We need a remote-controlled tracked mower for contractors who cut road banks, orchards and solar parks. Today they send people onto slopes with hand machines, and people fall. These firms own their machines, run them all season and pay for every repair. Their own fitters must be able to change whatever wears, on site, with hand tools and parts that any dealer stocks. There's no mains out there, so an empty machine has to be working again within minutes.

It should cut 1,000 mm wide, at any height from 30 to 130 mm, set from the transmitter. It works on slopes up to 35°, up, down and across, and does at least 4.5 km/h on the flat. It has to pass under panels whose lower edge is 0.75 m up, turn between their posts with no more than 1.3 m of length, and fit a trailer that is 1.7 m wide inside. Keep it under 400 kg for that trailer. Drivers will nudge things, so the front must take a 2,000 N push. The blades must stand still within 5 seconds of the operator's command, and a lost signal must stop the machine. Expect wet grass, dust and stones.

We plan 400 a year, and the factory cost should stay under 6,000 euros. In house we weld, machine, cut and form sheet and tube, paint and assemble. Outside we have regular suppliers for forgings, mouldings, extrusions, castings, stampings, gears, rubber, springs, heat treatment and circuit boards. Tell me early if one of these numbers can't be had.

## Design

**What the slope asks**

1. **Loads.** I aim at 300 kg, but my sum of the parts comes to about 320 kg, so I size for 320.
   - Straight up 35°, the weight pulls back with 320 × 9.81 × sin 35° = 1,800 N. Rolling drag at a tenth of the ground load adds 257 N.
   - The track's cord runs at 105 mm radius on the sprocket, so each side needs 2,057 / 2 × 0.105 = 108 N m.
   - Across the slope, tipping about a track's centreline would need a centre of gravity 660 / tan 35° = 943 mm up. The whole machine is 668 mm high.

**A metre of cut in a short, low machine**

2. **Two staggered rotors.** One rotor would take a metre of length. Two, 493 mm apart across and 225 mm along, take 733 mm and cut 493.4 + 508.3 = 1,002 mm; at 480 mm apart they would miss the metre by 12. Their swaths overlap by 15 mm, and the cutter belt's path measures 1,778 mm, a stock 5L700. Level with each other, they would collide or leave a strip standing.

3. **Petrol for the blades.** I allow 12 kW for rough growth and the drive together. An hour of that from lead batteries (240 Wh in 6 kg) weighs 300 kg, which the 400 kg limit rules out. Lithium would fit the mass, but not the cost or the refill in minutes. I buy a vertical-shaft engine: 32 N m at 3,600 rpm.

4. **The engine rides on the deck.** Behind the 879 mm deck, its 464 mm would make 1,343 mm, over the limit. On the chassis above the deck, its belt would have to follow 134 mm of lift. On the deck, the belts stay in line, and the price is a heavier lift.

5. **A clutch-brake for the blades.** Cutting the ignition alone leaves the flywheel driving them. A bought electromagnetic unit holds 80 N m against the engine's 32 and brakes with 10 N m when its current stops. With an estimated 0.076 kg m² at the crankshaft, the stop takes 0.076 × 377 / 10 = 2.9 s. The generator's belt runs from above the clutch, so charging goes on with the blades at rest.

6. **Swinging blades.** Each of the four hangs on one M12 bolt and gives way to stones. They are disc-mower knives, 112 × 48 × 4 mm, which dealers stock; blades of our own design would have to come from us. At about 3,200 rpm the tips run at 85 m/s.

**Pulling 320 kg uphill**

7. **Electric tracks.** Hydrostatic drive needs a pump, hoses and clean oil in a field repair. Two 48 V, 1.5 kW motors need cables.
   - A 2.5 kW generator and four 20 Ah lead batteries (960 Wh) feed them. Lead serves the cost aim.
   - A full-speed 35° climb takes 2,057 N × 1.32 m/s = 2.7 kW, so the batteries help.

8. **Two spur stages.** A worm would waste much of the motor's power. A fast stage of 14 to 73 teeth and a slow one of 15 to 72 give 25:1, so 4.77 N m × 25 × 0.95 is about 113 N m continuous at the sprocket, and 227 N m at peak. Two stages of 15 to 72 would give 104, which is 4 short of the climb's 108. The 12 N m brake holds 300 N m a side.
   - Peak track pull is 227 / 0.105 = 2,160 N. The sprocket overhangs the 6206 bearing by 81 mm on an 85 mm span, which loads that bearing with 2,160 × 166 / 85 = 4.2 kN, before gear load and track tension. Its static rating is about 11 kN. Gear load adds 1.5 kN at most; the track's tension has still to be set and added.
   - At the 42CrMo4 shaft's 25 mm step, bending gives 86 MPa and torque 74 MPa, together 154 of the 750 or so at which it yields. Fatigue at step and keyseat, with the track's tension, isn't worked out yet.
   - The slow teeth carry 227 / 0.072 = 3,150 N on 24 mm of face. That bends the pinion's with 3,150 / (24 × 2) × 4.5 = 295 MPa, and presses their flanks with about 1,090 MPa. Case-hardened teeth bear about 800 and 1,500. The fast pair sees less.
   - Both meshes together load the layshaft's outer 6202 bearing with 3,355 × 36.5 / 57 + 920 × 14.5 / 57 = 2,380 N. Its static rating is about 3.7 kN.
   - A 6 mm doubler on the 5 mm side plate and a 40 × 30 × 3 sill carry the pull into the frame.

9. **Wheels.** An idler and two rollers a side are turned from nylon. The idler's solid core, about 50 mm thick, would mould with voids. Flanged steel cups hold their 6204 bearings, because a ring pressed straight into nylon loosens with warmth and damp. Two M8 screws a side tension the track over 30 mm.

**Setting the height**

10. **Level lift.** Four bell cranks carry the deck; a tube joins the front pair, and tie rods work the rear pair. Two 1,500 N actuators with self-locking screws push the front ones. Deck and engine, about 112 kg, need most at the top: 112 × 9.81 × 183 / 88 / 2 = 1,140 N each.

**Frame, skin and bumper**

11. **Plate and sheet.** Two 5 mm side plates, a 38 × 3 front tube and a folded 3 mm rear tray form the frame. The tray is also the electrical bay. Shell and lid are 1.5 mm sheet. At 400 a year, laser and press brake need no press tools, which serves the cost aim.

12. **Bumper.** A 55 × 25 × 2.5 box in S355 sits on four M10 bolts, so a bent one is changed in minutes. With 2,000 N in the middle of its 1,109 mm span it sees about 190 MPa. At a tip, the bolt holes see about 300 MPa of the 355 available.

**Stopping, cables and hoses**

13. **One stop chain.** The red button opens a loop that drops the motor contactor, closes the brakes, earths the ignition and releases the clutch. The receiver and the microcontroller each have a switch that drops contactor, ignition and clutch when the signal is lost.

14. **Routing.** Looms are tied to posts on the tray and clipped along the side plates. Leads and fuel hose reach the deck in free loops. The stop button's and aerial's leads have plugs, so the shell lifts off.

**Making it**

- Laser-cut, folded and welded: frame, deck, shell, lid. The belt guard is laser-cut and folded.
- Sawn: tubes, posts, rails.
- Turned: hubs, pulleys, spacers, cups, wheels, spindles.
- Sand-cast and machined: A356 gear cases and covers, 800 of each a year, too few to repay die-casting tools; iron spindle housings. Castings need draft and machining stock. Mirrored oil ports let one cover serve both sides.
- Hobbed and case-hardened: gears in 16MnCr5.
- Others: the bumper is bent from box section, rubber guard and foam are die-cut, the jockey's spring is coiled, and the control board is placed and soldered.
- Bought: mower knives, engine, clutch-brake, generator, motors, drivers, actuators, tracks, belts, bearings, seals, batteries, tank, gas springs, latch.

**Assembly**

1. Weld and coat frame, deck, rockshaft and shell.
2. Fit electrics and batteries in the tray.
3. Fit wheels, then gearboxes, hubs and sprockets.
4. Fit cranks, actuators and tie rods, and shim them.
5. Build the deck on a bench, raise it into the frame and pin it. Fit the tracks.
6. Fit tank, shell and bumper.

**Service**

- The lid opens 72° over the engine.
- An eye bolt slackens the jockey's spring for a belt change. Both rotors and the belt guard must come off first, and for the generator's belt the clutch too. That is work from below, so the machine must be raised; jacking points aren't in the model yet.
- 20 mm holes in the side plates let a key reach the deck's pins.

**Check against the brief**

- Cut 1,000 mm: met, the tips sweep 1,002. The swaths overlap by only 15 mm, which a crab of 15 / 225, or 4°, uses up. A run across a slope, where the mower crabs, must show that no strip is left; beyond 4° the rotors have to overlap more.
- Height 30 to 130 mm: met, 17 to 151. At the lowest setting the skirt is 5 mm off the ground.
- 35°: to be tested. The straight climb needs 108 N m against 113 continuous. The 113 N m is 5% above a need that rests on a guessed drag, so motor heat on a long climb needs a trial, as do grip, fore-and-aft balance and engine lubrication. The engine's maker must first confirm 35°. Downhill, the motors return up to (1,800 − 257) × 1.32 = 2.0 kW to batteries meant to take 6 A; where it goes has to be worked out.
- 4.5 km/h: 4.7 calculated (120 rpm × 0.66 m). That leaves 0.2 for track slip, so it is to be timed on wet grass.
- Under 0.75 m: met, 668 mm.
- 1.3 m long: met, 1,179 mm with the deck down.
- 1.7 m wide: met, 1,528 mm over the idler bolts, which stand 29 mm outside the tracks.
- 400 kg: met, at about 320.
- 2,000 N at the front: met by the bumper, with little in hand at the tips, but not shown for the whole front. An upright post ahead of the deck meets the deck's lip 93 to 131 mm before the bumper, depending on the deck's height; lip, link pins and bell cranks have to be worked out for 2,000 N, and that path is to be tested.
- Blades still in 5 s: 2.9 s calculated, to be tested.
- Stop on lost signal: provided, to be tested.
- Wet grass, dust and stones: not shown. Control board and drivers are sealed, but the vented bay's contactor, solenoid and plugs need a stated protection class, and deck, flaps and rear guard a thrown-stone test.
- Working again within minutes: met for petrol, by refilling. The 5 L tank lasts about an hour at full power. Flat drive batteries need over 3 hours (20 Ah / 6 A); what the generator alone can climb is to be worked out.
- Repair with hand tools and dealer parts: partly missed. Belts, tracks and blades meet it. Bearings are standard sizes but pressed in, so they need a puller or a press. Gears, castings and the bushes on which the knives swing come from us. The knives' strength and cut have to be tested, and, as flat knives move little air, whether the deck clears its clippings. Wheels, sprockets, spindles and gearboxes unbolt whole: may dealers stock these from us as exchange units?
- 6,000 euros: not costed. Lead batteries, folded sheet and sand castings serve it.

The tracks also run 235 mm outside the cut on each side, so the mower can't trim up to a fence. Does that suit orchards and panel rows?

Release waits for the sums, tests, jacking points and protection class named above, for the engine maker's word on 35°, for the costing and for the buyer's answers on the exchange units and the uncut edge.

design.py (build123d, millimetres) builds the pieces and their assembly, and ends with product, the parts list, where each made piece names the folder of its shop programs. Its other words: bodies: what moves as one, the first standing still; joins: how the copies of a body hold; joints: a tree, each at 0 in the pose drawn; stops: copies that meet at the end of a range; loops: pins that close a linkage; couples: gears, screws, belts and cables; springs: their two ends; cables: drawn only; order: each copy with the way it comes from, and how far; show: about six seconds of the product at work; yearly: how many are made in a year; spec: the ratings, loads, sizes and flows of such a product; drives: what moves each axis; tools: tool points with their payload. Part 1 of 5:

FILE: design.py
"""Radio-controlled tracked slope mower, 1,000 mm cut. It faces -Y; +X is its left."""

import math
from functools import cache

from build123d import *


SIDES = (1, -1)  # left, right
CUT = Mode.SUBTRACT

# ---------------------------------------------------------------- chassis
BODY_X = 572  # outer face of side plates and shell
SIDE_T = 5
INNER_X = BODY_X - SIDE_T
SEAM_Z, BELLY_Z = 392, 155  # top and bottom of the chassis
FRONT_Y, REAR_Y = -493, 498
TUBE_D, TUBE_WALL, TUBE_AT, VENT_D = 38, 3, (-464, 294), 5
TRAY_T, TRAY_Y, TRAY_LIP = 3, 285, 50
FLOOR_Z, WALL_Y = BELLY_Z + TRAY_T, REAR_Y - TRAY_T
POST, POST_H = 25, 74
POST_X = INNER_X - POST / 2
BUMPER_H, BUMPER_D, BUMPER_WALL, BUMPER_Z = 55, 25, 2.5, 350
BUMPER_HALF, BUMPER_R, BUMPER_SWEEP, BUMPER_END = 606, 150, 24, 88
BUMPER_BOLTS, CRUSH_D = (-14.5, 14.5), 16
POST_HOLES = [BUMPER_Z + z - SEAM_Z + POST_H / 2 for z in BUMPER_BOLTS]
STRAP_Y, STRAP_W, STRAP_H, STRAP_T, STRAP_Z = (-386, 21), 56, 60, 3, 386
STRAP_PITCH = (28, 36)
SILL_W, SILL_H, SILL_WALL, SILL_FRONT = 40, 30, 3, -315  # a box along each side plate takes the track's twist back to the tray
DOUBLER_T, DOUBLER_LAND, DOUBLER_SHOULDER = 6, 7, (180, 330)  # round each gearbox, from gusset to gusset
ACCESS_D = 20  # for the deck's pins and their key
LOOM_Z, RISER_Y, CLIP_REACH, CLIP_RISE = 195, -284, 17, 7  # the looms' way along each side plate
CLIPS, RISER_CLIP = [(y, LOOM_Z + CLIP_REACH) for y in (25, -80, -190)], (RISER_Y - CLIP_REACH, 344)
LOOM_POSTS, LOOM_POST_L, LOOM_POST_LAP = (-350, -225, 35, 245, 350), 165, 40  # welded to the tray's lip

# ---------------------------------------------------------------- tracks: 150 wide, 60 pitch, 34 links
TRACK_X, TRACK_W, TRACK_LINKS = 660, 150, 34
BAND_T, TREAD_H, RIB_W, RIB_H = 13, 15, 34, 8
HORN_GAP, HORN_W, HORN_H, BAR_H, BAR_R = 19, 12, 26, 18, 8
IDLER_R, ROLLER_R, WRAP_R = 105, 75, 98
IDLER_AT = (-248, BAND_T + TREAD_H + IDLER_R)
ROLLER_AT = [(y, BAND_T + TREAD_H + ROLLER_R) for y in (45, 385)]
AXLES = [IDLER_AT, *ROLLER_AT]
DRIVE_AT, DRIVE_TURN = (228, 312), 50  # sprocket axis, and the gearbox's lean
WHEEL_W, GROOVE_W, GROOVE_DEEP = 86, 48, 28
WHEEL_CUP_D, WHEEL_CUP_L, WHEEL_CUP_BORE, WHEEL_CUP_RIM = 55, 24, 41, (62, 2)  # a flanged steel cup, flush in each end of a wheel, holds the bearing
WHEEL_SWELL = 0.5  # room behind each bearing, into which it slips as damp and warmth widen the nylon
NYLON_PRESS, KNURL_RISE = 0.08, 0.3  # the cups' straight knurl rises so far a side on top of the fit, and stays keyed in warm, damp nylon; drawn smooth
BEAM_W, BEAM_T, BEAM_TOP, BEAM_BOTTOM = 128, 4, 196, 86
BEAM_IN, BEAM_OUT = TRACK_X - BEAM_W / 2, TRACK_X + BEAM_W / 2
BEAM_FRONT, BEAM_REAR = (-324, -300), (368, 424)  # at the top, at the bottom
GUSSET_Y, GUSSET_T = (-120, 55, 315), 5
TENSION = (0, 30)  # travel of the front axle
TAB_Y, TAB_T, TAB_W, TAB_H, TAB_HOLE = IDLER_AT[0] + 57, 5, 22, 60, 9
PUSHER_D, PUSHER_T = 40, 12  # the tension screws bear on these collars, so the axle's head and nut are free for a socket
SPROCKET_T, SPROCKET_TEETH, SPROCKET_PCD, SPIGOT_D = 15, 11, 96, 40

# ---------------------------------------------------------------- gearbox, 25:1; z runs outward from its mounting face
SLOW_TEETH, FAST_TEETH, SHIFT, BACKLASH = (15, 72), (14, 73), 0.3, 0.1  # pinion, wheel
SLOW_M, FAST_M = 2, 1.5
SLOW_STAGE, FAST_STAGE = SLOW_TEETH[1] / SLOW_TEETH[0], FAST_TEETH[1] / FAST_TEETH[0]
LAY_X = SLOW_M * sum(SLOW_TEETH) / 2
INPUT_X = LAY_X + FAST_M * sum(FAST_TEETH) / 2
CASE_R, NECK_R, CASE_WALL = 85, 57, 6
DRAFT, CAST_R, CAST_STOCK = 1.5, 2.5, 2.5
NOSE_D, NOSE_Z, PAD_D, MOUNT_PCD = 80, 30, 134, 110
CASE_BACK, CASE_FLOOR, CASE_BOSS, SPLIT_Z, GASKET_T = -3, -10, -20, -46, 0.5
COVER_Z = SPLIT_Z - GASKET_T
COVER_BOSS, COVER_FLOOR, MOTOR_Z, EAR_T, EAR_R = -66, -79, -86, 12, 9
SLOW_Z, FAST_Z = (-47, -23), (-64, -50)  # faces of the two wheels
MAIN_BEARING_Z, SEAL_Z, HUB_Z = 4, 23, 32
SPROCKET_Z = TRACK_X - SPROCKET_T / 2 - INNER_X
HUB_END = SPROCKET_Z + 6
MOTOR_D, MOTOR_L, MOTOR_PILOT, MOTOR_PCD, BRAKE_L = 130, 140, 70, 85, 50  # IEC B14 C105 face
CROSS_PIN_Z, PINION_SHANK, SLOW_HUBS, FAST_HUBS = -76, (-93, -68), (15, 0), (1, 1)
HUB_FLANGE, HUB_THREAD, END_WASHER_T = 10, 23, 5
SEAT_LEAD, BORE_LEAD = 1, 0.5  # chamfers of the castings' seats and the gears' bores
SEAT, PRESS, GEAR_PRESS = 0.01, 0.02, 0.03  # on the diameter: shafts in bearings (k5); bearings in housings (N7), and dowels; gears
SLIP, END_FLOAT = 0.02, 0.3  # the cover's bearings slide (H7) and stand off their floors, so the gasket's squeeze can't load them
END_CAP_D, END_CAP_L = 28, 4  # closes the bore through which an anvil backs the layshaft's bearing
DOWEL_SLOT = 1  # the cover's second dowel hole is a slot in line with the first, so it sets the angle only
PORT_D, PORT_PITCH, PORT_HIGH, PORT_LOW = 10, 1, (85, 48), (67, 140)  # oil ports in mirrored pairs, so one cover serves both sides: x and y; radius and angle

# ---------------------------------------------------------------- shell and lid
SKIN_T = 1.5
NOSE_X, NOSE_Y, CORNER_Y, CORNER_Z = 420, -515, -460, 448
TOP_SLOPE, EAVE_Y, TAIL_SLOPE = 8.3, 404, 40
HUMP_FOOT_Y, HUMP_Y, HUMP_Z, HUMP_SLOPE = -195, -48, 567, 7.2
HUMP_X, HUMP_LEAN = 494, 36
BAY = [(290, -437), (385, -180), (412, -50), (412, 322)]  # left edge of the engine bay
KEEPER_W, KEEPER_Y, KEEPER_T, KEEPER_L = 44, -395, 4, 600
STRIKER_AT, STRIKER_D, STRIKER_L = (0, -7), 4, 6  # a screw in the keeper's tip; the latch's tongue rides under its end
WINDOW_X, WINDOW_SIZE = 90, (160, 70)  # in the tail; it airs the room round the tank
RIM_GAP, TRIM_H, TRIM_T, TRIM_SQUEEZE = 3, 16, 2, 1
LID_FRONT, LID_CREASE, LID_REAR_X, LID_REAR_Z = (328, -477, 485), (448, -85, 623), 428, 668
LID_TOE_Y, LID_KINK_X = -482, 464
VENT_APEX, VENT_BASE, VENT_X, VENT_SPLAY, VENT_SLIT = -236, 220, 350, 37, (46, 120)
LATCH_Y, LATCH_SIZE, LATCH_PAN, LATCH_HOLES, CAM_Y = -385, (96, 132), (68, 102), (82, 118), 10
HANDLE_AT, HANDLE_PITCH, HANDLE_RISE = (-288, 516), 128, 12
HINGE_X, HINGE_HOLES, HINGE_RISE, LEAF_T = 330, (36, 20), 5, 2.5
STRUT_X, STRUT_FOOT_Y, STRUT_HEAD_Y, STRUT_DROP, BRACKET_T, BRACKET_L = 381, 165, -185, 28, 3, 80
RIB_T, RIB_NOTCH, BRACKET_W, WELD_GAP = 3, 5, 46, 0.3  # a rib under each strut's foot ties the hump to the shell
LID_OPEN = 72
STOP_AT = (446, -378)
AERIAL_AT, COAX_AT, COAX_HOLE = (-110, 417), (-88, 401), 8

# ---------------------------------------------------------------- deck
DECK_X, DECK_T, DECK_Z, SKIRT_Z = 512, 4, 208, 78
DECK_FRONT, LIP, DECK_CORNER, DECK_REAR, DECK_REAR_X = -596, 19, 105, 264, 366
UNDER_Z = DECK_Z - DECK_T
ROD_AT, ROD_D, ROD_THREAD = (-590, 186), 12, 18
FLAP_T, FLAP_W, FLAP_SHORT, FLAP_GAP, FLAPS, FLAP_DROP, FLAP_JOG = 2, 153, 84, 3, 6, 104, 25
CRANK_AT, ENGINE_PCD, ENGINE_Z, PLATE_T = (0, 20), 254, 242, 4
PLATE = [(-125, -105), (125, -105), (350, 70), (350, 230), (-125, 130)]  # an upturned pan carries engine and generator above the clutch, and shuts in their belt
PLATE_UNDER = ENGINE_Z - PLATE_T
OPENING_W, OPENING_PAST, WRENCH_D = 160, 10, 32  # in the deck under that pan: for clutch, pulleys and belt, on past the generator's axis, and for the engine's bolts
CLUTCH_D, CLUTCH_H, CLUTCH_HUB_D, ARMATURE_Z = 136, 61, 40, (29, 34)  # heights from the lower end of its hub
TORQUE_ARM, TORQUE_TAB_Z = 95, 43  # a peg hangs loose in the slot of the clutch's tab, and takes the brake's torque
CLUTCH_SOCKET, LEAD_AT, LEAD_HOLE = (135, 88, 39), (-150, 85), 20  # angle, radius and height; the lead's way up through the deck
SPINDLES, SPINDLE_PCD, PILOT_D = [(246.7, -235), (-246.7, -10)], 100, 64  # staggered, so the swaths overlap; so far apart, they suit a stock belt
HOUSING_TOP, COLLAR_Z, PULLEY_Z, CARRIER_Z, CARRIER_T = 283, 192, 149, 94.5, 8
PIVOT_R, BLADE_L, BLADE_T, BLADE_PLAY, DOG_R = 165, 88, 4, 0.5, 32
SPINDLE_THREADS, HUB_DISC, FLANGE_D, FLANGE_T, SPOT_D, HOUSING_CORE = (27, 23), 15, 132, 10, 24, 38
CUT_BELT_Z, CUT_BELT, PULLEY_D, SPINDLE_PULLEY_D = 162, (17, 11), 125, 140  # 5L section; 3,190 rpm and 85 m/s at the blade tips
CHARGE_BELT_Z, CHARGE_BELT, CHARGE_PULLEY_D = 219, (13, 8), 100  # 4L section
VEE = 38
GENERATOR_AT, GENERATOR_PCD, GENERATOR_SLIDE = (250, 115), 130, 30
JOCKEY_AT, JOCKEY_D, ARM_L, ARM_TURN, ARM_T, ARM_ENDS = (32, -105), 102, 130, 130, 10, (26, 16)  # it wraps the belt 143 degrees round the clutch's pulley
ARM_BACK, HOOK_AT, SPRING_TURN, SPRING_SPAN = 8, 58, 186, 282  # swung back so far, it frees 30 mm of belt
PEG_D, PEG_L, SPRING_DROP = 10, 26, 20
EYE_BOLT_L, EYE_OUT, SPRING_TAB_W = 80, 24, 30  # run out, the eye bolt takes 45 mm off the spring
GUARD = [(-345, -160), (200, -325), (345, -325), (345, 200), (190, 200), (-345, 70)]  # close round the belts, so both rotors meet the grass first
GUARD_Z, GUARD_FLANGE, GUARD_STUD_AT = 132, 28, (0.15, 0.85)  # every other wall has a flange, with studs at these parts of its length
OUTLET_X, OUTLET_W, OUTLET_Z = 120, 400, 140  # the clippings leave through the rear wall, under a rubber guard that the wall backs behind the right rotor
APRON_W, APRON_TOP, APRON_T, APRON_R, APRON_BOLTS = 680, 180, 4, 5, [(150 * k, 165) for k in range(-2, 3)]
EXHAUST_AT, EXHAUST_TURN, EXHAUST_DIP = (-250, -270, 292), 210, 24  # the tailpipe rides with the deck and blows out of its right side, ahead of the track
PIPE_D, PIPE_WALL, PIPE_L, PIPE_FROM, PIPE_LAP = 28, 1.5, 338, 15, 36
PIPE_SLOT_W, PIPE_SLOT_TOP, PIPE_SLOT_SIDE = 32, 82, 44

# ---------------------------------------------------------------- deck lift
PIVOT_Y, PIVOT_Z, LINK_T, LINK_X = (-412, -97), 320, 8, 520.5
SHIM_T, END_PLAY = 3, 0.5  # each pin has a pack of shims on either side; moving shims across takes up 3 mm a side between chassis, rockshaft and deck
PIVOT_PIN, LINK_PIN, ROD_PIN = 40, 16, 25  # the shoulders' lengths; the actuator's rod finds its own place on its pin
ROD_PIN_HEAD = 5  # a low head, which passes the straps' screws however the shims are set
DECK_PIN, TIE_PIN, RAM_PIN, CROSS_AT = (180, -40), (0, 68), (0, 100), (48, 10)  # on the bell crank, from its pivot
CROSS_D, BOSS_D, BOSS_L = 30, 32, 41
BOSS_SHOULDER, BOSS_SINK = 38, 26  # a pivot boss stands on its shoulder, and is counterbored for the outer shims
RAM_X, RAM_FOOT = 540.5, (-187, 372)
LIFT_MM = (-73, 61)  # cutting height 17 to 151, between the actuators' limit switches

# ---------------------------------------------------------------- supply and controls
BATTERY, BATTERY_AT, BATTERY_PITCH = (79, 183, 169), (90, 392), 79  # 77 x 181 x 167, drawn 2 over as its tolerance allows
RAIL, RAIL_L, RAIL_PLAY = 8, 130, 0.5
BRIDGE_W, BRIDGE_L, BRIDGE_Y, BRIDGE_FOOT, PAD_T = 325, 130, 415, 30, 7.5
PAD_SIZE, PAD_R, PAD_FREE = (306, 60), 5, 12
BRIDGE_H = BATTERY[2] + PAD_T + TRAY_T
TANK, TANK_HOLES = (250, 140, 150), (280, 80)
STARTER_BATTERY, STARTER_BATTERY_AT = (152, 89, 107), (395, 349)  # 150 x 87 x 105, drawn 2 over likewise
HOOP_PAD, HOOP_PAD_FREE, HOOP_STUD = 11, 15, -10
HOOP_H = STARTER_BATTERY[2] + HOOP_PAD + SKIN_T
EARTH_AT, STUD_L = (305, 410), 15
BOX, BOX_AT, BOX_FLANGE, GROMMET_Z = (170, 150, 60), (-230, 394), (20, 12), 30  # flanges at the sides and at the ends
SEAL_T, SEAL_FREE, SEAL_IN, SEAL_R = 2, 3, 3, 3  # the foam under the cover: fitted, free, its reach inside the walls, its corners
BOARD, BOARD_T, BOARD_RISE, BOARD_Y = (140, 90), 1.6, 9, 22
BOARD_HOLES, BOARD_HOLE_D = [(x, y) for x in (-65, 0, 65) for y in (-40, 40)] + [(s * 35, 5) for s in SIDES], 3.2  # the last two stand behind the relays
PLUGS = {name: (x, -38) for name, x in (("right driver", -52), ("right actuator", -39), ("contactor", -28), ("engine", -14), ("supply", 10.5), ("solenoid", 22),
                                        ("stop", 32), ("left actuator", 42), ("left driver", 54))}
PLUGS |= {"receiver": (-62, 20), "clutch": (62, 24)}
RECTIFIER_AT, RECTIFIER_HOLES = (-440, 342), (110, 50)
DRIVER_X, DRIVER_Z, DRIVER_HOLES = 420, 235, (170, 70)
CONTACTOR_AT, SOLENOID_AT, RELAY_HOLES = (-290, 325), (440, 340), 64
FUSE_AT, GENERATOR_FUSE_AT, FUSE_HOLES, CHARGE_FUSE_AT = (-170, 265), (-272, 265), 84, (-112, 300)
ISOLATOR_AT, DISPLAY_AT, SOCKET_AT, KEY_AT = (-170, 340), (-420, 345), (325, 345), (368, 360)


# ================================================================ geometry that follows from the sizes
def tan(angle):
    return math.tan(math.radians(angle))


def polar(r, angle, about=(0, 0)):
    return about[0] + r * math.cos(math.radians(angle)), about[1] + r * math.sin(math.radians(angle))


def bearing_of(a, b):
    return math.degrees(math.atan2(b[1] - a[1], b[0] - a[0]))


def square(pitch, about=(0, 0)):
    """Four points on a rectangle."""
    return [(about[0] + i * pitch[0] / 2, about[1] + j * pitch[1] / 2) for i in SIDES for j in SIDES]


def circle_of(pcd, about=(0, 0), start=45):
    """Four points on a bolt circle."""
    return [polar(pcd / 2, start + 90 * k, about) for k in range(4)]


def top_z(y):
    return CORNER_Z + (y - CORNER_Y) * tan(TOP_SLOPE)


def hump_z(y):
    return HUMP_Z + (y - HUMP_Y) * tan(HUMP_SLOPE)


def tail_z(y):
    """Shell, hump and lid end in this one slope."""
    return top_z(EAVE_Y) - (y - EAVE_Y) * tan(TAIL_SLOPE)


def tail_y(rise):
    """Where the tail passes `rise` above the hump."""
    return (tail_z(0) - hump_z(0) - rise) / (tan(HUMP_SLOPE) + tan(TAIL_SLOPE))


def through(a, b, c):
    """The point on the plane through three points, as a function of y and z."""
    n = (Vector(b) - Vector(a)).cross(Vector(c) - Vector(a))
    return lambda y, z: (a[0] - (n.Y * (y - a[1]) + n.Z * (z - a[2])) / n.X, y, z)


def both(points):
    """A left half outline, closed by its mirror image."""
    return [*points, *[(-p[0], *p[1:]) for p in reversed(points)]]


def flipped(points, s):
    return [(s * p[0], *p[1:]) for p in points]


def sloping(x, y, z, slope):
    """A plane that rises rearward at that angle."""
    return Plane((x, y, z), x_dir=(1, 0, 0), z_dir=(0, *polar(1, 90 + slope)))


def across(s, x, y, z, turn=0):
    """On side s, with the piece's z pointing outward."""
    return Plane((s * x, y, z), x_dir=(0, *polar(1, turn)), z_dir=(s, 0, 0)).location


def upright(s, x, thick, y=0, z=0):
    """For a plate drawn in side view, with its inner face at x."""
    return Plane((x if s > 0 else -x - thick, y, z), x_dir=(0, 1, 0), z_dir=(1, 0, 0)).location


def facing(way, x, y, z):
    """With the piece's z along +Y or -Y."""
    return Plane((x, y, z), x_dir=(1, 0, 0), z_dir=(0, way, 0)).location


FLIP = Rot(180, 0, 0)
LID_SLOPE = bearing_of(LID_FRONT[1:], LID_CREASE[1:])
LID_REAR = (LID_REAR_X, EAVE_Y - (LID_REAR_Z - top_z(EAVE_Y)) / tan(TAIL_SLOPE), LID_REAR_Z)
ROOF_SLOPE = bearing_of(LID_CREASE[1:], LID_REAR[1:])
RIM = [(y, z + RIM_GAP) for y, z in [(LID_TOE_Y, top_z(LID_TOE_Y)), (HUMP_FOOT_Y, top_z(HUMP_FOOT_Y)), (HUMP_Y, HUMP_Z), (tail_y(RIM_GAP), hump_z(tail_y(RIM_GAP)))]]
LID_KINK = (LID_KINK_X, *RIM[2])
cheek, flank = through(LID_FRONT, LID_CREASE, LID_KINK), through(LID_CREASE, LID_KINK, LID_REAR)
CHEEK_NORMAL = (Vector(LID_KINK) - Vector(LID_FRONT)).cross(Vector(LID_CREASE) - Vector(LID_FRONT)).normalized()


def on_lid(x, y):
    """The lid's outer face above that point."""
    slope = LID_SLOPE if y < LID_CREASE[1] else ROOF_SLOPE
    return sloping(x, y, LID_CREASE[2] + (y - LID_CREASE[1]) * tan(slope), slope)


def on_cheek(s):
    """The lid's side under a handle, x along the handle."""
    middle, end = Vector(cheek(*HANDLE_AT)), Vector(cheek(*polar(1, HANDLE_RISE, HANDLE_AT)))
    origin, along, normal = flipped([tuple(v) for v in (middle, end - middle, CHEEK_NORMAL)], s)
    return Plane(origin, x_dir=along, z_dir=normal)


LATCH = on_lid(0, LATCH_Y)
STOP = sloping(*STOP_AT, top_z(STOP_AT[1]), TOP_SLOPE)
HINGES = [sloping(s * HINGE_X, tail_y(RIM_GAP / 2), tail_z(tail_y(RIM_GAP / 2)), -TAIL_SLOPE) for s in SIDES]
HINGE_AXIS = HINGES[0].from_local_coords((-HINGE_X, 0, HINGE_RISE))
BRACKET_X = STRUT_X + 10
FOOT_SEAT = sloping(0, STRUT_FOOT_Y, hump_z(STRUT_FOOT_Y), HUMP_SLOPE).offset(-SKIN_T)
HEAD_SEAT = on_lid(0, STRUT_HEAD_Y).offset(-SKIN_T)
STRUT_FOOT, STRUT_HEAD = (tuple(p.from_local_coords((0, 0, -STRUT_DROP)))[1:] for p in (FOOT_SEAT, HEAD_SEAT))
STRUT_L = math.dist(STRUT_FOOT, STRUT_HEAD)
STRUT_STROKE = math.dist(STRUT_FOOT, polar(math.dist(STRUT_HEAD, tuple(HINGE_AXIS)[1:]), bearing_of(tuple(HINGE_AXIS)[1:], STRUT_HEAD) - LID_OPEN,
                                           tuple(HINGE_AXIS)[1:])) - STRUT_L
RAM_HEAD = (PIVOT_Y[0] + RAM_PIN[0], PIVOT_Z + RAM_PIN[1])
DECK_PINS = [(y + DECK_PIN[0], PIVOT_Z + DECK_PIN[1]) for y in PIVOT_Y]
TIE_PINS = [(y + TIE_PIN[0], PIVOT_Z + TIE_PIN[1]) for y in PIVOT_Y]
ARM_AT = polar(-ARM_L, ARM_TURN, JOCKEY_AT)
ARM_FLANK = ARM_TURN - ARM_BACK + math.degrees(math.asin((ARM_ENDS[0] - ARM_ENDS[1]) / ARM_L))
STOP_PEG_AT = polar(80, ARM_FLANK, polar(ARM_ENDS[0] + PEG_D / 2, ARM_FLANK - 90, ARM_AT))
BELT_LINE = bearing_of(CRANK_AT, GENERATOR_AT)
GENERATOR_BOLTS = circle_of(GENERATOR_PCD, GENERATOR_AT, BELT_LINE)  # a socket reaches each of them beside the belt
PEGS = [STOP_PEG_AT, polar(TORQUE_ARM, 180, CRANK_AT)]  # the jockey arm's, the clutch's
GUARD_WALLS = [(Vector(a), Vector(b), (Vector(b) - Vector(a)).normalized().cross(Vector(0, 0, 1))) for a, b in zip(GUARD, GUARD[1:] + GUARD[:1])]  # from, to, outward
GUARD_STUDS = [tuple(a + (b - a) * part + out * (GUARD_FLANGE - 11))[:2] for a, b, out in GUARD_WALLS[::2] for part in GUARD_STUD_AT]
PIPE_WAY = Vector(*polar(1, EXHAUST_TURN), -tan(EXHAUST_DIP)).normalized()
EXHAUST = Plane(EXHAUST_AT, x_dir=Vector(0, 0, 1).cross(PIPE_WAY), z_dir=PIPE_WAY)  # y is its upper side
PIPE_SCREW = EXHAUST.location * facing(1, 0, PIPE_D / 2, PIPE_FROM + PIPE_LAP / 2)
LINK_OUT = LINK_X + LINK_T
BOSS_X, BOSS_FLOOR = LINK_OUT + SHIM_T + END_PLAY + 1.5, LINK_OUT + PIVOT_PIN - SHIM_T - END_PLAY - 1.5  # where the bushes' flanges bear
PORTS = [(PORT_HIGH[0], s * PORT_HIGH[1]) for s in SIDES] + [polar(PORT_LOW[0], s * PORT_LOW[1]) for s in SIDES]
EARS = [polar(CASE_R + 6, a) for a in (95, 150, 210, 265)] + [(96, s * 74.5) for s in SIDES] + [polar(NECK_R + 6, s * 45, (INPUT_X, 0)) for s in SIDES]
DOWELS = [(-CASE_R - 4, 0), (INPUT_X + NECK_R + 4, 0)]
BRIDGE_STUDS = square((BRIDGE_W + 2 * BRIDGE_FOOT - 22, 90), (BATTERY_AT[0], BRIDGE_Y))
HOOP_STUDS = [(STARTER_BATTERY_AT[0] + s * (STARTER_BATTERY[0] / 2 + 22), STARTER_BATTERY_AT[1]) for s in SIDES]
BOX_FOOT, BOX_HOLES = [size + 2 * flange for size, flange in zip(BOX, BOX_FLANGE)], (BOX[0] + 2 * BOX_FLANGE[0] - 16, 110)
BOX_STUDS = square(BOX_HOLES, BOX_AT)
BOARD_AT = (BOX_AT[0], BOX_AT[1] + BOARD_Y)
BOARD_SCREWS = [(BOARD_AT[0] + x, BOARD_AT[1] + y) for x, y in BOARD_HOLES]
RECTIFIER_STUDS = square(RECTIFIER_HOLES, RECTIFIER_AT)
DRIVER_STUDS = [p for s in SIDES for p in square(DRIVER_HOLES, (s * DRIVER_X, DRIVER_Z))]
RELAY_STUDS = [(x + s * RELAY_HOLES / 2, z) for x, z in (CONTACTOR_AT, SOLENOID_AT) for s in SIDES]
FUSE_STUDS = [(x + s * FUSE_HOLES / 2, z) for x, z in (FUSE_AT, GENERATOR_FUSE_AT) for s in SIDES]
FLOOR_STUDS, WALL_STUDS = HOOP_STUDS + BOX_STUDS + RECTIFIER_STUDS, [*DRIVER_STUDS, *RELAY_STUDS, *FUSE_STUDS, CHARGE_FUSE_AT]
STRAP_ROWS = [[(y + s * STRAP_PITCH[0] / 2, STRAP_Z + row * STRAP_PITCH[1] / 2) for y in STRAP_Y for s in SIDES] for row in SIDES]  # shell, chassis


# ================================================================ features
def outline(corners, plane=Plane.XY):
    """A sketch through corners (u, v), or (u, v, radius) where they are rounded."""
    with BuildSketch(plane) as sketch:
        Polygon(*[c[:2] for c in corners], align=None)
        for corner in corners:
            if any(corner[2:]):
                fillet(sketch.vertices().sort_by_distance((*corner[:2], 0))[0], corner[2])
    return sketch.sketch


def turn(profile, mode=Mode.ADD):
    """Revolves a half section (radius, z) about Z."""
    revolve(outline(profile, Plane.XZ), Axis.Z, mode=mode)


def block(xs, ys, zs, mode=Mode.ADD, radius=0):
    """A box between two values on each axis, its upright edges rounded."""
    corners = [(x, y, radius) if radius else (x, y) for x, y in zip((xs[0], xs[1], xs[1], xs[0]), (ys[0], ys[0], ys[1], ys[1]))]
    extrude(outline(corners, Plane.XY.offset(zs[0])), zs[1] - zs[0], dir=(0, 0, 1), mode=mode)


def rounds(d, z0, z1, at=((0, 0),), plane=Plane.XY, mode=Mode.ADD):
    """Cylinders from z0 to z1 over points of a plane."""
    with Locations(*[plane.location * Pos(*p, (z0 + z1) / 2) for p in at]):
        Cylinder(d / 2, abs(z1 - z0), mode=mode)


def holes(d, z0, z1, at=((0, 0),), plane=Plane.XY):
    rounds(d, z0, z1, at, plane, CUT)


def blind(d, z0, z1, at=((0, 0),), plane=Plane.XY):
    """Tapped holes from z0 to z1, with the tapping drill's run-on beyond."""
    way, pitch = math.copysign(1, z1 - z0), PITCH[d]
    holes(d, z0, z1, at, plane)
    holes(TAP_DRILL[d], z1, z1 + way * 3 * pitch, at, plane)


def lead_in(part, d, at, z, size):
    """Chamfers the round edge of diameter d at that place."""
    chamfer([e for e in part.edges().filter_by(GeomType.CIRCLE) if math.dist((e.radius, *e.arc_center), (d / 2, *at, z)) < 0.001], size)


def pm(size):
    return -size / 2, size / 2


def edges_of(loop):
    return list(zip(loop, loop[1:] + loop[:1]))


def normal_of(loop):
    return sum((a.cross(b) for a, b in edges_of(loop)), Vector()).normalized()


def fold(facets, out, t, r, standing_on=None):
    """Sheet of thickness t behind facets that are given by their corners; `out` points away from the first.
    Each further facet is bent, at inside radius r, from the first one before it that shares an edge. Other shared edges are corner seams.
    Corners at which bends meet are relieved."""
    loops = [[Vector(p) for p in facet] for facet in facets]
    if normal_of(loops[0]).dot(Vector(out)) < 0:
        loops[0].reverse()
    back, bends = [[0] * len(loop) for loop in loops], []
    for k, loop in enumerate(loops):
        shared = [(j, i, a, b) for j in range(k) for i, (a, b) in enumerate(edges_of(loops[j])) if a in loop and b in loop]
        if shared and shared[0][2:] in edges_of(loop):
            loop.reverse()
        for count, (j, i, a, b) in enumerate(shared):
            angle, m = normal_of(loops[j]).get_angle(normal_of(loop)), edges_of(loop).index((b, a))
            convex = normal_of(loops[j]).cross(normal_of(loop)).dot(b - a) > 0
            back[j][i] = back[k][m] = t * tan(angle / 2) + 0.2 if count else (r + t * convex) * tan(angle / 2)
            if not count:
                bends.append((j, i, k, m, angle if convex else -angle))
    ends, panels = [p for j, i, *_ in bends for p in edges_of(loops[j])[i]], []
    relief = lambda corner: 1.5 * t * (ends.count(corner) > 1)
    for loop, insets in zip(loops, back):
        n, lines = normal_of(loop), []
        for (a, b), inset in zip(edges_of(loop), insets):
            if standing_on and all(abs(standing_on.to_local_coords(p).Z) < 1e-6 for p in (a, b)):
                inset = t / tan(n.get_angle(standing_on.z_dir))
            way = (b - a).normalized()
            lines.append((a + n.cross(way) * inset, way))
        corners = [p + u * ((q - p).cross(v).dot(n) / u.cross(v).dot(n)) for (p, u), (q, v) in edges_of(lines[-1:] + lines[:-1])]
        panels.append([(p + way * relief(a), q - way * relief(b)) for (p, q), (a, b), (_, way) in zip(edges_of(corners), edges_of(loop), lines)])
    solids = [Solid.extrude(Face(Wire.make_polygon([p for p, q in edges_of([p for edge in panel for p in edge]) if p != q])), normal_of(loop) * -t)
              for panel, loop in zip(panels, loops)]
    for j, i, k, m, angle in bends:
        (a, b), (d, c), n = panels[j][i], panels[k][m], normal_of(loops[j])
        way = (b - a).normalized()
        a, b = a + way * max(0, (c - a).dot(way)), b + way * min(0, (d - b).dot(way))
        axis = Axis(a - n * (r + t), way) if angle > 0 else Axis(a + n * r, -way)
        solids.append(Solid.revolve(Face(Wire.make_polygon([a, b, b - n * t, a - n * t])), abs(angle), axis))
    add(solids)


def fold_strip(section, width, out, t, r):
    """A strip along Y, bent to a section (x, z)."""
    fold([[(a[0], -width / 2, a[1]), (b[0], -width / 2, b[1]), (b[0], width / 2, b[1]), (a[0], width / 2, a[1])] for a, b in zip(section, section[1:])], out, t, r)


def belt_path(wheels, grow=0):
    """The line anticlockwise round wheels (x, y, r); one with a negative radius presses from outside."""
    runs = []
    for a, b in edges_of(wheels):
        heading = bearing_of(a, b) + math.degrees(math.asin((a[2] - b[2]) / math.dist(a[:2], b[:2])))
        runs.append([Vector(polar(w[2] + grow, heading - 90, w)) for w in (a, b)])
    return Wire([e for (a, b), (c, _) in edges_of(runs) for e in (Edge.make_line(a, b), Edge.make_tangent_arc(b, b - a, c))])


def teeth(module, count, shift):
    """An involute spur gear's outline, 20 degrees, with a tooth on +X."""
    pitch, pressure = module * count / 2, math.radians(20)
    base, tip, root = pitch * math.cos(pressure), pitch + module * (1 + shift), pitch - module * (1.25 - shift)
    involute = lambda r: math.sqrt(r * r - base * base) / base - math.acos(base / r)
    half = lambda r: math.degrees((module * (math.pi / 2 + 2 * shift * math.tan(pressure)) - BACKLASH) / (2 * pitch) + involute(pitch) - involute(r))
    start = max(base, root + 0.3 * module)
    radii = [start + (tip - start) * k / 4 for k in range(5)]
    foot = half(start) + math.degrees(0.2 * module / root)
    step = 360 / count
    with BuildLine(mode=Mode.PRIVATE) as tooth:
        for s in SIDES:
            Line(polar(root, s * foot), polar(start, s * half(start)))
            Spline([polar(r, s * half(r)) for r in radii])
        ThreePointArc(polar(tip, -half(tip)), polar(tip, 0), polar(tip, half(tip)))
        ThreePointArc(polar(root, foot), polar(root, step / 2), polar(root, step - foot))
    face = Face(Wire([edge.rotate(Axis.Z, k * step) for k in range(count) for edge in tooth.edges()]))
    return face if face.normal_at().Z > 0 else -face


KEYS = {20: (6, 6, 3.5, 2.8), 25: (8, 7, 4, 3.3), 25.4: (6.35, 6.35, 3.6, 3), 30: (8, 7, 4, 3.3)}  # DIN 6885 and 1/4 inch: width, height, depth in shaft and hub


def key_seat(d, z, length):
    """A round-ended keyseat on +X, centred at z."""
    with BuildSketch(Plane.YZ.offset(d / 2 - KEYS[d][2])) as seat:
        with Locations((0, z)):
            SlotOverall(length, KEYS[d][0], rotation=90)
    extrude(seat.sketch, KEYS[d][2] + 1, mode=CUT)


def keyway(d, z0, z1):
    block((0, d / 2 + KEYS[d][3]), pm(KEYS[d][0]), (z0, z1), CUT)


def vee(d, z, belt):
    """The four corners of a V-groove in a rim of diameter d, going up."""
    deep = belt[1] + 3
    floor = belt[0] / 2 - deep * tan(VEE / 2)
    return [(d / 2, z - belt[0] / 2), (d / 2 - deep, z - floor), (d / 2 - deep, z + floor), (d / 2, z + belt[0] / 2)]


def sleeve(d, bore, length, edge=0.5):
    with BuildPart() as part:
        turn([(bore / 2, 0), (d / 2 - edge, 0), (d / 2, edge), (d / 2, length - edge), (d / 2 - edge, length), (bore / 2, length)])
    return part.part


# ================================================================ standard parts
PITCH = {3: 0.5, 4: 0.7, 5: 0.8, 6: 1, 8: 1.25, 10: 1.5, 12: 1.75, 20: 2.5}
TAP_DRILL = {3: 2.5, 4: 3.3, 5: 4.2, 6: 5, 8: 6.8, 10: 8.5, 12: 10.2}
HEX = {4: (7, 2.8, 3.2, 1.8), 5: (8, 3.5, 4.7, 1.5), 6: (10, 4, 5.2, 1.8), 8: (13, 5.3, 6.8, 2.4), 10: (16, 6.4, 8.4, 3), 12: (18, 7.5, 10.8, 3.6),
       20: (30, 12.5, 18, 6), 11.11: (15.9, 7)}  # flats, head, nut, insert
WASHERS = {6: (6.4, 18, 1.6), 8: (8.4, 16, 1.6), 10: (10.5, 20, 2), 12: (13, 24, 2.5), 20: (21, 37, 3)}
LOCK_WASHER = (10.7, 16.6, 2.5)  # DIN 25201, M10
BEARINGS = {6202: (15, 21.4, 35, 11), 6204: (20, 28.6, 47, 14), 6205: (25, 33.6, 52, 15), 6206: (30, 40.2, 62, 16)}  # bore, ball track, outside, width
SHOULDERS = {8: (6, 11, 13, 5.5), 12: (10, 16, 18, 9), 16: (12, 18, 24, 11)}  # ISO 7379: thread, its length, head, head height


def hexagon(flats, height, z=0):
    with BuildPart() as part:
        with BuildSketch(Plane.XY.offset(z)):
            RegularPolygon(flats / 2, 6, major_radius=False)
        extrude(amount=height)
        edge = 0.06 * flats
        turn([(0, z), (flats / 2, z), (0.58 * flats, z + edge), (0.58 * flats, z + height - edge), (flats / 2, z + height), (0, z + height)], Mode.INTERSECT)
    return part.part


def socket(flats, z0, z1):
    with BuildSketch(Plane.XY.offset(z0)) as recess:
        RegularPolygon(flats / 2, 6, major_radius=False)
    extrude(recess.sketch, z1 - z0, mode=CUT)


@cache
def hex_bolt(d, length):
    with BuildPart() as part:
        add(hexagon(*HEX[d][:2]))
        rounds(d, -length, 0)
    return part.part


@cache
def cap_screw(d, length):
    with BuildPart() as part:
        rounds({6: 10}[d], 0, d)
        rounds(d, -length, 0)
        socket(d - 1, 0.45 * d, d)
    return part.part


@cache
def button_screw(d, length):
    head, high = {3: (5.7, 1.65), 4: (7.6, 2.2), 5: (9.5, 2.75), 6: (10.5, 3.3)}[d]
    with BuildPart() as part:
        turn([(0, -length), (d / 2, -length), (d / 2, 0), (head / 2, 0), (head / 2, 0.2 * high), (0.4 * head, 0.65 * high), (0.22 * head, high), (0, high)])
        socket(0.6 * d, 0.4 * high, high)
    return part.part


@cache
def shoulder_screw(d, length, low_head=None):
    thread, run, head, high = SHOULDERS[d]
    high = low_head or high
    with BuildPart() as part:
        turn([(0, -length - run), (thread / 2, -length - run), (thread / 2, -length), (d / 2 - 0.02, -length), (d / 2 - 0.02, 0), (head / 2, 0),
              (head / 2, high - 1), (head / 2 - 1, high), (0, high)])
        socket(d / 2, 0.4 * high, high)
    return part.part


@cache
def nut(d, kind="plain"):
    flats, _, high, insert = HEX[d]
    with BuildPart() as part:
        add(hexagon(flats, d / 2 if kind == "thin" else high))
        if kind == "lock":
            turn([(0, high), (0.47 * flats, high), (0.4 * flats, high + insert), (0, high + insert)])
        holes(d, 0, high + insert)
    return part.part


@cache
def ring(bore, d, length):
    with BuildPart() as part:
        rounds(d, 0, length)
        holes(bore, 0, length)
    return part.part


def washer(d):
    return ring(*WASHERS[d])


def inner_ring(number):
    bore, track, _, width = BEARINGS[number]
    return ring(bore, track, width)


def outer_ring(number):
    _, track, d, width = BEARINGS[number]
    return ring(track + 0.1, d, width)


@cache
def sealed_ring(number, which):
    """A ring of a sealed bearing; the balls are drawn as one bead on the inner ring, in the outer ring's race."""
    _, track, _, width = BEARINGS[number]
    with BuildPart() as part:
        add(inner_ring(number) if which == "inner" else outer_ring(number))
        with Locations((0, 0, width / 2)):
            Torus(track / 2, 3) if which == "inner" else Torus(track / 2, 3.05, mode=CUT)
    return part.part


@cache
def flanged_bush(bore, d, length, flange, thick):
    """The flange lies under z = 0."""
    with BuildPart() as part:
        rounds(flange, -thick, 0)
        rounds(d, 0, length - thick)
        holes(bore + 0.04, -thick, length)
    return part.part


@cache
def clinch_nut():
    with BuildPart() as part:
        turn([(3, -0.9), (4.35, -0.9), (4.35, 0), (5.5, 0), (5.5, 4), (3, 4)])
    return part.part


@cache
def stud(d):
    """Self-clinching; its head lies flush in the sheet's far face, at z = 0."""
    with BuildPart() as part:
        turn([(0, 0), (d / 2, 0), (d / 2, STUD_L - 0.6), (d / 2 - 0.6, STUD_L), (0, STUD_L)])
    return part.part


@cache
def dowel(d, length):
    with BuildPart() as part:
        turn([(0, 0), (0.4 * d, 0), (d / 2, 0.1 * d), (d / 2, length - 0.1 * d), (0.4 * d, length), (0, length)])
    return part.part


@cache
def key(d, z, length):
    """As it lies in its seat."""
    with BuildPart() as part:
        with BuildSketch(Plane.YZ.offset(d / 2 - KEYS[d][2])):
            with Locations((0, z)):
                SlotOverall(length, KEYS[d][0], rotation=90)
        extrude(amount=KEYS[d][1])
    return part.part


# ================================================================ chassis
def make_side_plate():
    with BuildPart() as part:
        extrude(outline([(FRONT_Y, SEAM_Z), (FRONT_Y, 276, 30), (-345, 234, 45), (-322, BELLY_Z, 15), (REAR_Y, BELLY_Z), (REAR_Y, SEAM_Z)]), SIDE_T, dir=(0, 0, 1))
        holes(BOSS_D + 0.3, 0, SIDE_T, [(y, PIVOT_Z) for y in PIVOT_Y])
        holes(NOSE_D + 0.3, 0, SIDE_T, [DRIVE_AT])
        holes(11, 0, SIDE_T, circle_of(MOUNT_PCD, DRIVE_AT, DRIVE_TURN + 45))
        holes(8.7, 0, SIDE_T, STRAP_ROWS[1])  # for clinch nuts
        holes(5, 0, SIDE_T, CLIPS)  # for flush studs
        holes(5.5, 0, SIDE_T, [RISER_CLIP])
        holes(ACCESS_D, 0, SIDE_T, DECK_PINS)
    return part.part


def make_sill():
    with BuildPart() as part:
        with BuildSketch():
            RectangleRounded(SILL_W, SILL_H, 2 * SILL_WALL)
            RectangleRounded(SILL_W - 2 * SILL_WALL, SILL_H - 2 * SILL_WALL, SILL_WALL, mode=CUT)
        extrude(amount=(TRAY_Y - SILL_FRONT) / 2, both=True)
    return part.part


def make_doubler():
    """Welded all round onto the side plate, and to a gusset at each end. Drawn in side view."""
    front, rear, low, top = GUSSET_Y[1] + GUSSET_T / 2, GUSSET_Y[2] - GUSSET_T / 2, BELLY_Z + DOUBLER_LAND, SEAM_Z - DOUBLER_LAND
    with BuildPart() as part:
        extrude(outline([(front, low), (rear, low), (rear, top, 20), (DOUBLER_SHOULDER[0], top, 20), (front, DOUBLER_SHOULDER[1], 20)]), DOUBLER_T)
        holes(NOSE_D + 2, 0, DOUBLER_T, [DRIVE_AT])
        holes(12, 0, DOUBLER_T, circle_of(MOUNT_PCD, DRIVE_AT, DRIVE_TURN + 45))
        holes(ACCESS_D + 2, 0, DOUBLER_T, DECK_PINS[1:])
    return part.part


def make_cross_tube():
    with BuildPart() as part:
        rounds(TUBE_D, -INNER_X, INNER_X)
        holes(TUBE_D - 2 * TUBE_WALL, -INNER_X, INNER_X)
        holes(VENT_D, 0, TUBE_D, plane=Plane.YZ)  # vent for welding
    return part.part


def make_rear_tray():
    """Rear cross member, and the floor and wall of the electrical bay"""
    section = [(TRAY_Y, BELLY_Z + TRAY_LIP), (TRAY_Y, BELLY_Z), (REAR_Y, BELLY_Z), (REAR_Y, SEAM_Z)]
    lip, floor, wall = (both([(INNER_X, *a), (INNER_X, *b)]) for a, b in zip(section, section[1:]))
    with BuildPart() as part:
        fold([floor, lip, wall], (0, 0, -1), TRAY_T, TRAY_T)
        holes(6, BELLY_Z, FLOOR_Z, [*BRIDGE_STUDS, EARTH_AT])
        holes(5, BELLY_Z, FLOOR_Z, FLOOR_STUDS)
        holes(4.2, BELLY_Z, FLOOR_Z, BOARD_SCREWS)
        holes(10, BELLY_Z, FLOOR_Z, [(s * 520, 440) for s in SIDES])  # drains
        holes(5, -REAR_Y, -WALL_Y, WALL_STUDS, Plane.XZ)
        holes(22.3, -REAR_Y, -WALL_Y, [KEY_AT, SOCKET_AT], Plane.XZ)
        holes(52.3, -REAR_Y, -WALL_Y, [DISPLAY_AT, ISOLATOR_AT], Plane.XZ)
    return part.part


def make_bumper_post():
    with BuildPart() as part:
        Box(POST, POST, POST_H)
        holes(10, *pm(POST), [(0, z) for z in POST_HOLES], Plane.XZ)  # M10
    return part.part


def make_bumper():
    with BuildPart() as part:
        with BuildLine() as path:
            Line((-BUMPER_HALF, 0), (BUMPER_HALF, 0))
            for s in SIDES:
                bend = JernArc((s * BUMPER_HALF, 0), (s, 0), BUMPER_R, s * BUMPER_SWEEP)
                end = Line(bend @ 1, bend @ 1 + (bend % 1) * BUMPER_END)
        with BuildSketch(Plane(end @ 1, x_dir=(0, 0, 1), z_dir=end % 1)):
            RectangleRounded(BUMPER_H, BUMPER_D, 2 * BUMPER_WALL)
            RectangleRounded(BUMPER_H - 2 * BUMPER_WALL, BUMPER_D - 2 * BUMPER_WALL, BUMPER_WALL, mode=CUT)
        sweep(path=path.wire())
        bolts = [(s * POST_X, z) for s in SIDES for z in BUMPER_BOLTS]
        holes(11, *pm(BUMPER_D), bolts, Plane.XZ)
        holes(CRUSH_D + 0.5, 0, BUMPER_D / 2, bolts, Plane.XZ)
    return part.part


def make_crush_tube():
    """Carries a bumper bolt's pull to the bumper's rear wall"""
    return ring(11, CRUSH_D, BUMPER_D - BUMPER_WALL)


def bumper_cap():
    grip = 0.06
    with BuildPart() as part:
        block(pm(BUMPER_H), pm(BUMPER_D), (0, 3), radius=2 * BUMPER_WALL)
        block(pm(BUMPER_H - 2 * BUMPER_WALL + grip), pm(BUMPER_D - 2 * BUMPER_WALL + grip), (-12, 0), radius=BUMPER_WALL)
    return part.part


def make_strap():
    with BuildPart() as part:
        block(pm(STRAP_W), pm(STRAP_H), (0, STRAP_T), radius=3)
        holes(6.6, 0, STRAP_T, square(STRAP_PITCH))
    return part.part


# ================================================================ running gear
def make_track_beam():
    (front, toe), (rear, heel), x = BEAM_FRONT, BEAM_REAR, BEAM_W / 2
    top = both([(x, front, BEAM_TOP), (x, rear, BEAM_TOP)])
    web = [(x, front, BEAM_TOP), (x, rear, BEAM_TOP), (x, heel, BEAM_BOTTOM), (x, toe, BEAM_BOTTOM)]
    slot_end = IDLER_AT[0] + TENSION[1]
    with BuildPart() as part:
        fold([top, web, flipped(web, -1)], (0, 0, 1), BEAM_T, BEAM_T)
        block(pm(WHEEL_W + 4), (front - 20, slot_end + 90), (BEAM_TOP - BEAM_T, BEAM_TOP), CUT, radius=5)  # window for the idler
        holes(20.5, -x, x, [*ROLLER_AT, (slot_end, IDLER_AT[1])], Plane.YZ)
        block((-x, x), (front, slot_end), (IDLER_AT[1] - 10.25, IDLER_AT[1] + 10.25), CUT)
    return part.part

def make_gusset():
    """Drawn from the side plate's lower edge."""
    gap, top, reach = BEAM_IN - BODY_X, BEAM_TOP - BELLY_Z, BEAM_OUT - BODY_X - 2 * BEAM_T
    with BuildPart() as part:
        extrude(outline([(0, 0), (gap, 0), (gap, top, 3), (reach, top), (reach, top + 7, 3), (0, top + 52)]), GUSSET_T)
    return part.part


def make_tension_tab():
    with BuildPart() as part:
        extrude(outline([(0, -TAB_H / 2), (TAB_W, -TAB_H / 2, 4), (TAB_W, TAB_H / 2, 4), (0, TAB_H / 2)]), TAB_T)
        holes(8.5, 0, TAB_T, [(TAB_HOLE, 0)])
    return part.part


def make_pusher():
    with BuildPart() as part:
        rounds(PUSHER_D, 0, PUSHER_T)
        holes(21, 0, PUSHER_T)
    return part.part


def track_wheel(r):
    """Two treads that straddle the track's horns, and a seat for a bearing cup in each end."""
    seat, w = (WHEEL_CUP_D - NYLON_PRESS) / 2, WHEEL_W / 2
    recess, ledge, floor = WHEEL_CUP_RIM[0] / 2 + 0.5, w - WHEEL_CUP_RIM[1], w - WHEEL_CUP_L - 1
    half = [(r - GROOVE_DEEP, GROOVE_W / 2), (r, GROOVE_W / 2), (r, w - 3), (r - 3, w), (recess, w), (recess, ledge), (seat + 0.5, ledge), (seat, ledge - 0.5),
            (seat, floor), (19, floor)]
    with BuildPart() as part:
        turn(half + [(x, -z) for x, z in reversed(half)])
    return part.part


def make_idler():
    return track_wheel(IDLER_R)


def make_roller():
    return track_wheel(ROLLER_R)


def make_bearing_cup():
    """Takes a 6204 (N7), flush with its face at z = 0. The axle's spacers hold both bearings, which stand just off their shoulders, and the flanges shut the wheel in."""
    r, seat, floor = WHEEL_CUP_D / 2, (BEARINGS[6204][2] - PRESS) / 2, -BEARINGS[6204][3] - WHEEL_SWELL
    rim, ledge, end, bore = WHEEL_CUP_RIM[0] / 2, -WHEEL_CUP_RIM[1], -WHEEL_CUP_L, WHEEL_CUP_BORE / 2
    with BuildPart() as part:
        turn([(bore, end), (r - 1, end), (r, end + 2), (r, ledge), (rim, ledge), (rim, -0.5), (rim - 0.5, 0), (seat + SEAT_LEAD, 0), (seat, -SEAT_LEAD),
              (seat, floor), (bore, floor)])
    return part.part


def make_wheel_spacer():
    return sleeve(27, 20.5, WHEEL_W - 2 * BEARINGS[6204][3])


def make_axle_spacer():
    return sleeve(27, 20.5, (BEAM_W - WHEEL_W) / 2 - BEAM_T)


def make_sprocket():
    step, tip, root = 360 / SPROCKET_TEETH, WRAP_R - 1, WRAP_R - BAR_H
    tooth = [(root, 7, 9), (tip, step / 2 - 2.5, 2), (tip, step / 2 + 2.5, 2), (root, step - 7, 9)]
    level = lambda r, a: r / math.cos(math.radians(7)) if r == root else r
    with BuildPart() as part:
        extrude(outline([(*polar(level(r, a), k * step + a), edge) for k in range(SPROCKET_TEETH) for r, a, edge in tooth]), SPROCKET_T)
        holes(SPIGOT_D + 0.3, 0, SPROCKET_T)
        holes(11, 0, SPROCKET_T, circle_of(SPROCKET_PCD))
        with BuildSketch():
            with PolarLocations(SPROCKET_PCD / 2 + 2, 4):
                SlotOverall(38, 24, rotation=90)
        extrude(amount=SPROCKET_T, mode=CUT)
    return part.part


def track():
    """Drawn in side view, z across it."""
    wheels, cord = [(*IDLER_AT, IDLER_R), (*ROLLER_AT[1], ROLLER_R), (*DRIVE_AT, WRAP_R)], 7
    line = belt_path(wheels, cord)
    first = line.param_at_point(polar(WRAP_R + cord, DRIVE_TURN, DRIVE_AT))

    def station(k):  # x along the track, z out of it, on its inner face
        u = (first + k / TRACK_LINKS) % 1
        along = line.tangent_at(u)
        return Plane(line.position_at(u), x_dir=along, z_dir=along.cross(Vector(0, 0, 1))).offset(-cord).location

    edge = TRACK_W / 2
    with BuildPart() as lug:
        foot = [(-12, 4), (10, 4), (12, 30), (26, 46), (26, edge - 1), (-10, edge - 1), (-10, 52), (-16, 34)]
        crown = [(-6, 10), (4, 10), (5, 32), (19, 48), (19, edge - 11), (-3, edge - 11), (-3, 51), (-9, 33)]
        loft([outline(foot, Plane.XY.offset(BAND_T - 4)), outline(crown, Plane.XY.offset(BAND_T + TREAD_H))], ruled=True)
    with BuildPart() as horns:
        for s in SIDES:
            extrude(outline([(-15, 4), (-6, -HORN_H), (6, -HORN_H), (15, 4)], Plane.XZ.offset(s * HORN_GAP / 2)), s * HORN_W, dir=(0, -1, 0))
        extrude(outline([(-BAR_R, 4), (-BAR_R, -BAR_H, BAR_R - 1), (BAR_R, -BAR_H, BAR_R - 1), (BAR_R, 4)], Plane.XZ), HORN_GAP / 2, both=True)
    with BuildPart() as part:
        extrude(Face(belt_path(wheels, BAND_T)), edge, both=True)
        extrude(Face(belt_path(wheels, BAND_T + RIB_H)), RIB_W / 2, both=True)
        extrude(Face(belt_path(wheels)), edge, both=True, mode=CUT)
        other = lug.part.mirror(Plane.XZ)
        add([station(k + shift) * shape for k in range(TRACK_LINKS) for shift, shape in ((0, lug.part), (0.5, other), (0, horns.part))])
        split(bisect_by=Plane.ZX, keep=Keep.TOP)
    return part.part


# ================================================================ shell and lid (the corner seams are welded and ground flush; drawn open
def make_shell():
    top = [(NOSE_X, NOSE_Y, top_z(NOSE_Y)), (BODY_X, CORNER_Y, CORNER_Z), (BODY_X, EAVE_Y, top_z(EAVE_Y))]
    heel = (BODY_X, REAR_Y, tail_z(REAR_Y))
    low = lambda p: (p[0], p[1], SEAM_Z)
    corner, side = [top[0], top[1], low(top[1]), low(top[0])], [top[1], top[2], heel, low(heel), low(top[1])]
    facets = [both(top), both([top[2], heel]), both([heel, low(heel)]), both([top[0], low(top[0])]), *[flipped(f, s) for f in (corner, side) for s in SIDES]]
    roof = sloping(0, 0, top_z(0), TOP_SLOPE)
    window = sloping(WINDOW_X, (EAVE_Y + REAR_Y) / 2, tail_z((EAVE_Y + REAR_Y) / 2), -TAIL_SLOPE)
    with BuildPart() as part:
        fold(facets, (0, 0, 1), SKIN_T, SKIN_T)
        extrude(outline(both([(x, y / math.cos(math.radians(TOP_SLOPE)), 5) for x, y in BAY]), roof), 2 * SKIN_T, both=True, mode=CUT)
        extrude(outline([(x, y, 6) for x, y in both([(WINDOW_SIZE[0] / 2, y) for y in pm(WINDOW_SIZE[1])])], window), 2 * SKIN_T, both=True, mode=CUT)
        holes(22.3, -2 * SKIN_T, 0, plane=STOP)
        holes(8.7, -BODY_X, BODY_X, STRAP_ROWS[0], Plane.YZ)  # for clinch nuts
        holes(8.3, BODY_X - SKIN_T, BODY_X, [AERIAL_AT], Plane.YZ)
        holes(COAX_HOLE, BODY_X - SKIN_T, BODY_X, [COAX_AT], Plane.YZ)
    return part.part


def make_latch_keeper():
    """The tab that the latch hooks under. The angle that carries it, welded beneath the shell's front"""
    root, heel = BAY[0][1] - KEEPER_Y - 2, -80
    back = [(KEEPER_L / 2, heel, 0), (KEEPER_L / 2, heel, -25)]
    with BuildPart() as part:
        fold([both([(KEEPER_W / 2, 0, 0), (KEEPER_W / 2, root, 0), (KEEPER_L / 2, root, 0), back[0]]), both(back)], (0, 0, 1), KEEPER_T, KEEPER_T)
        fillet([e for e in part.edges().filter_by(Axis.Z) if abs(e.center().X) < KEEPER_W], 5)
        holes(STRIKER_D, -KEEPER_T, 0, [STRIKER_AT])  # M4
    return part.part
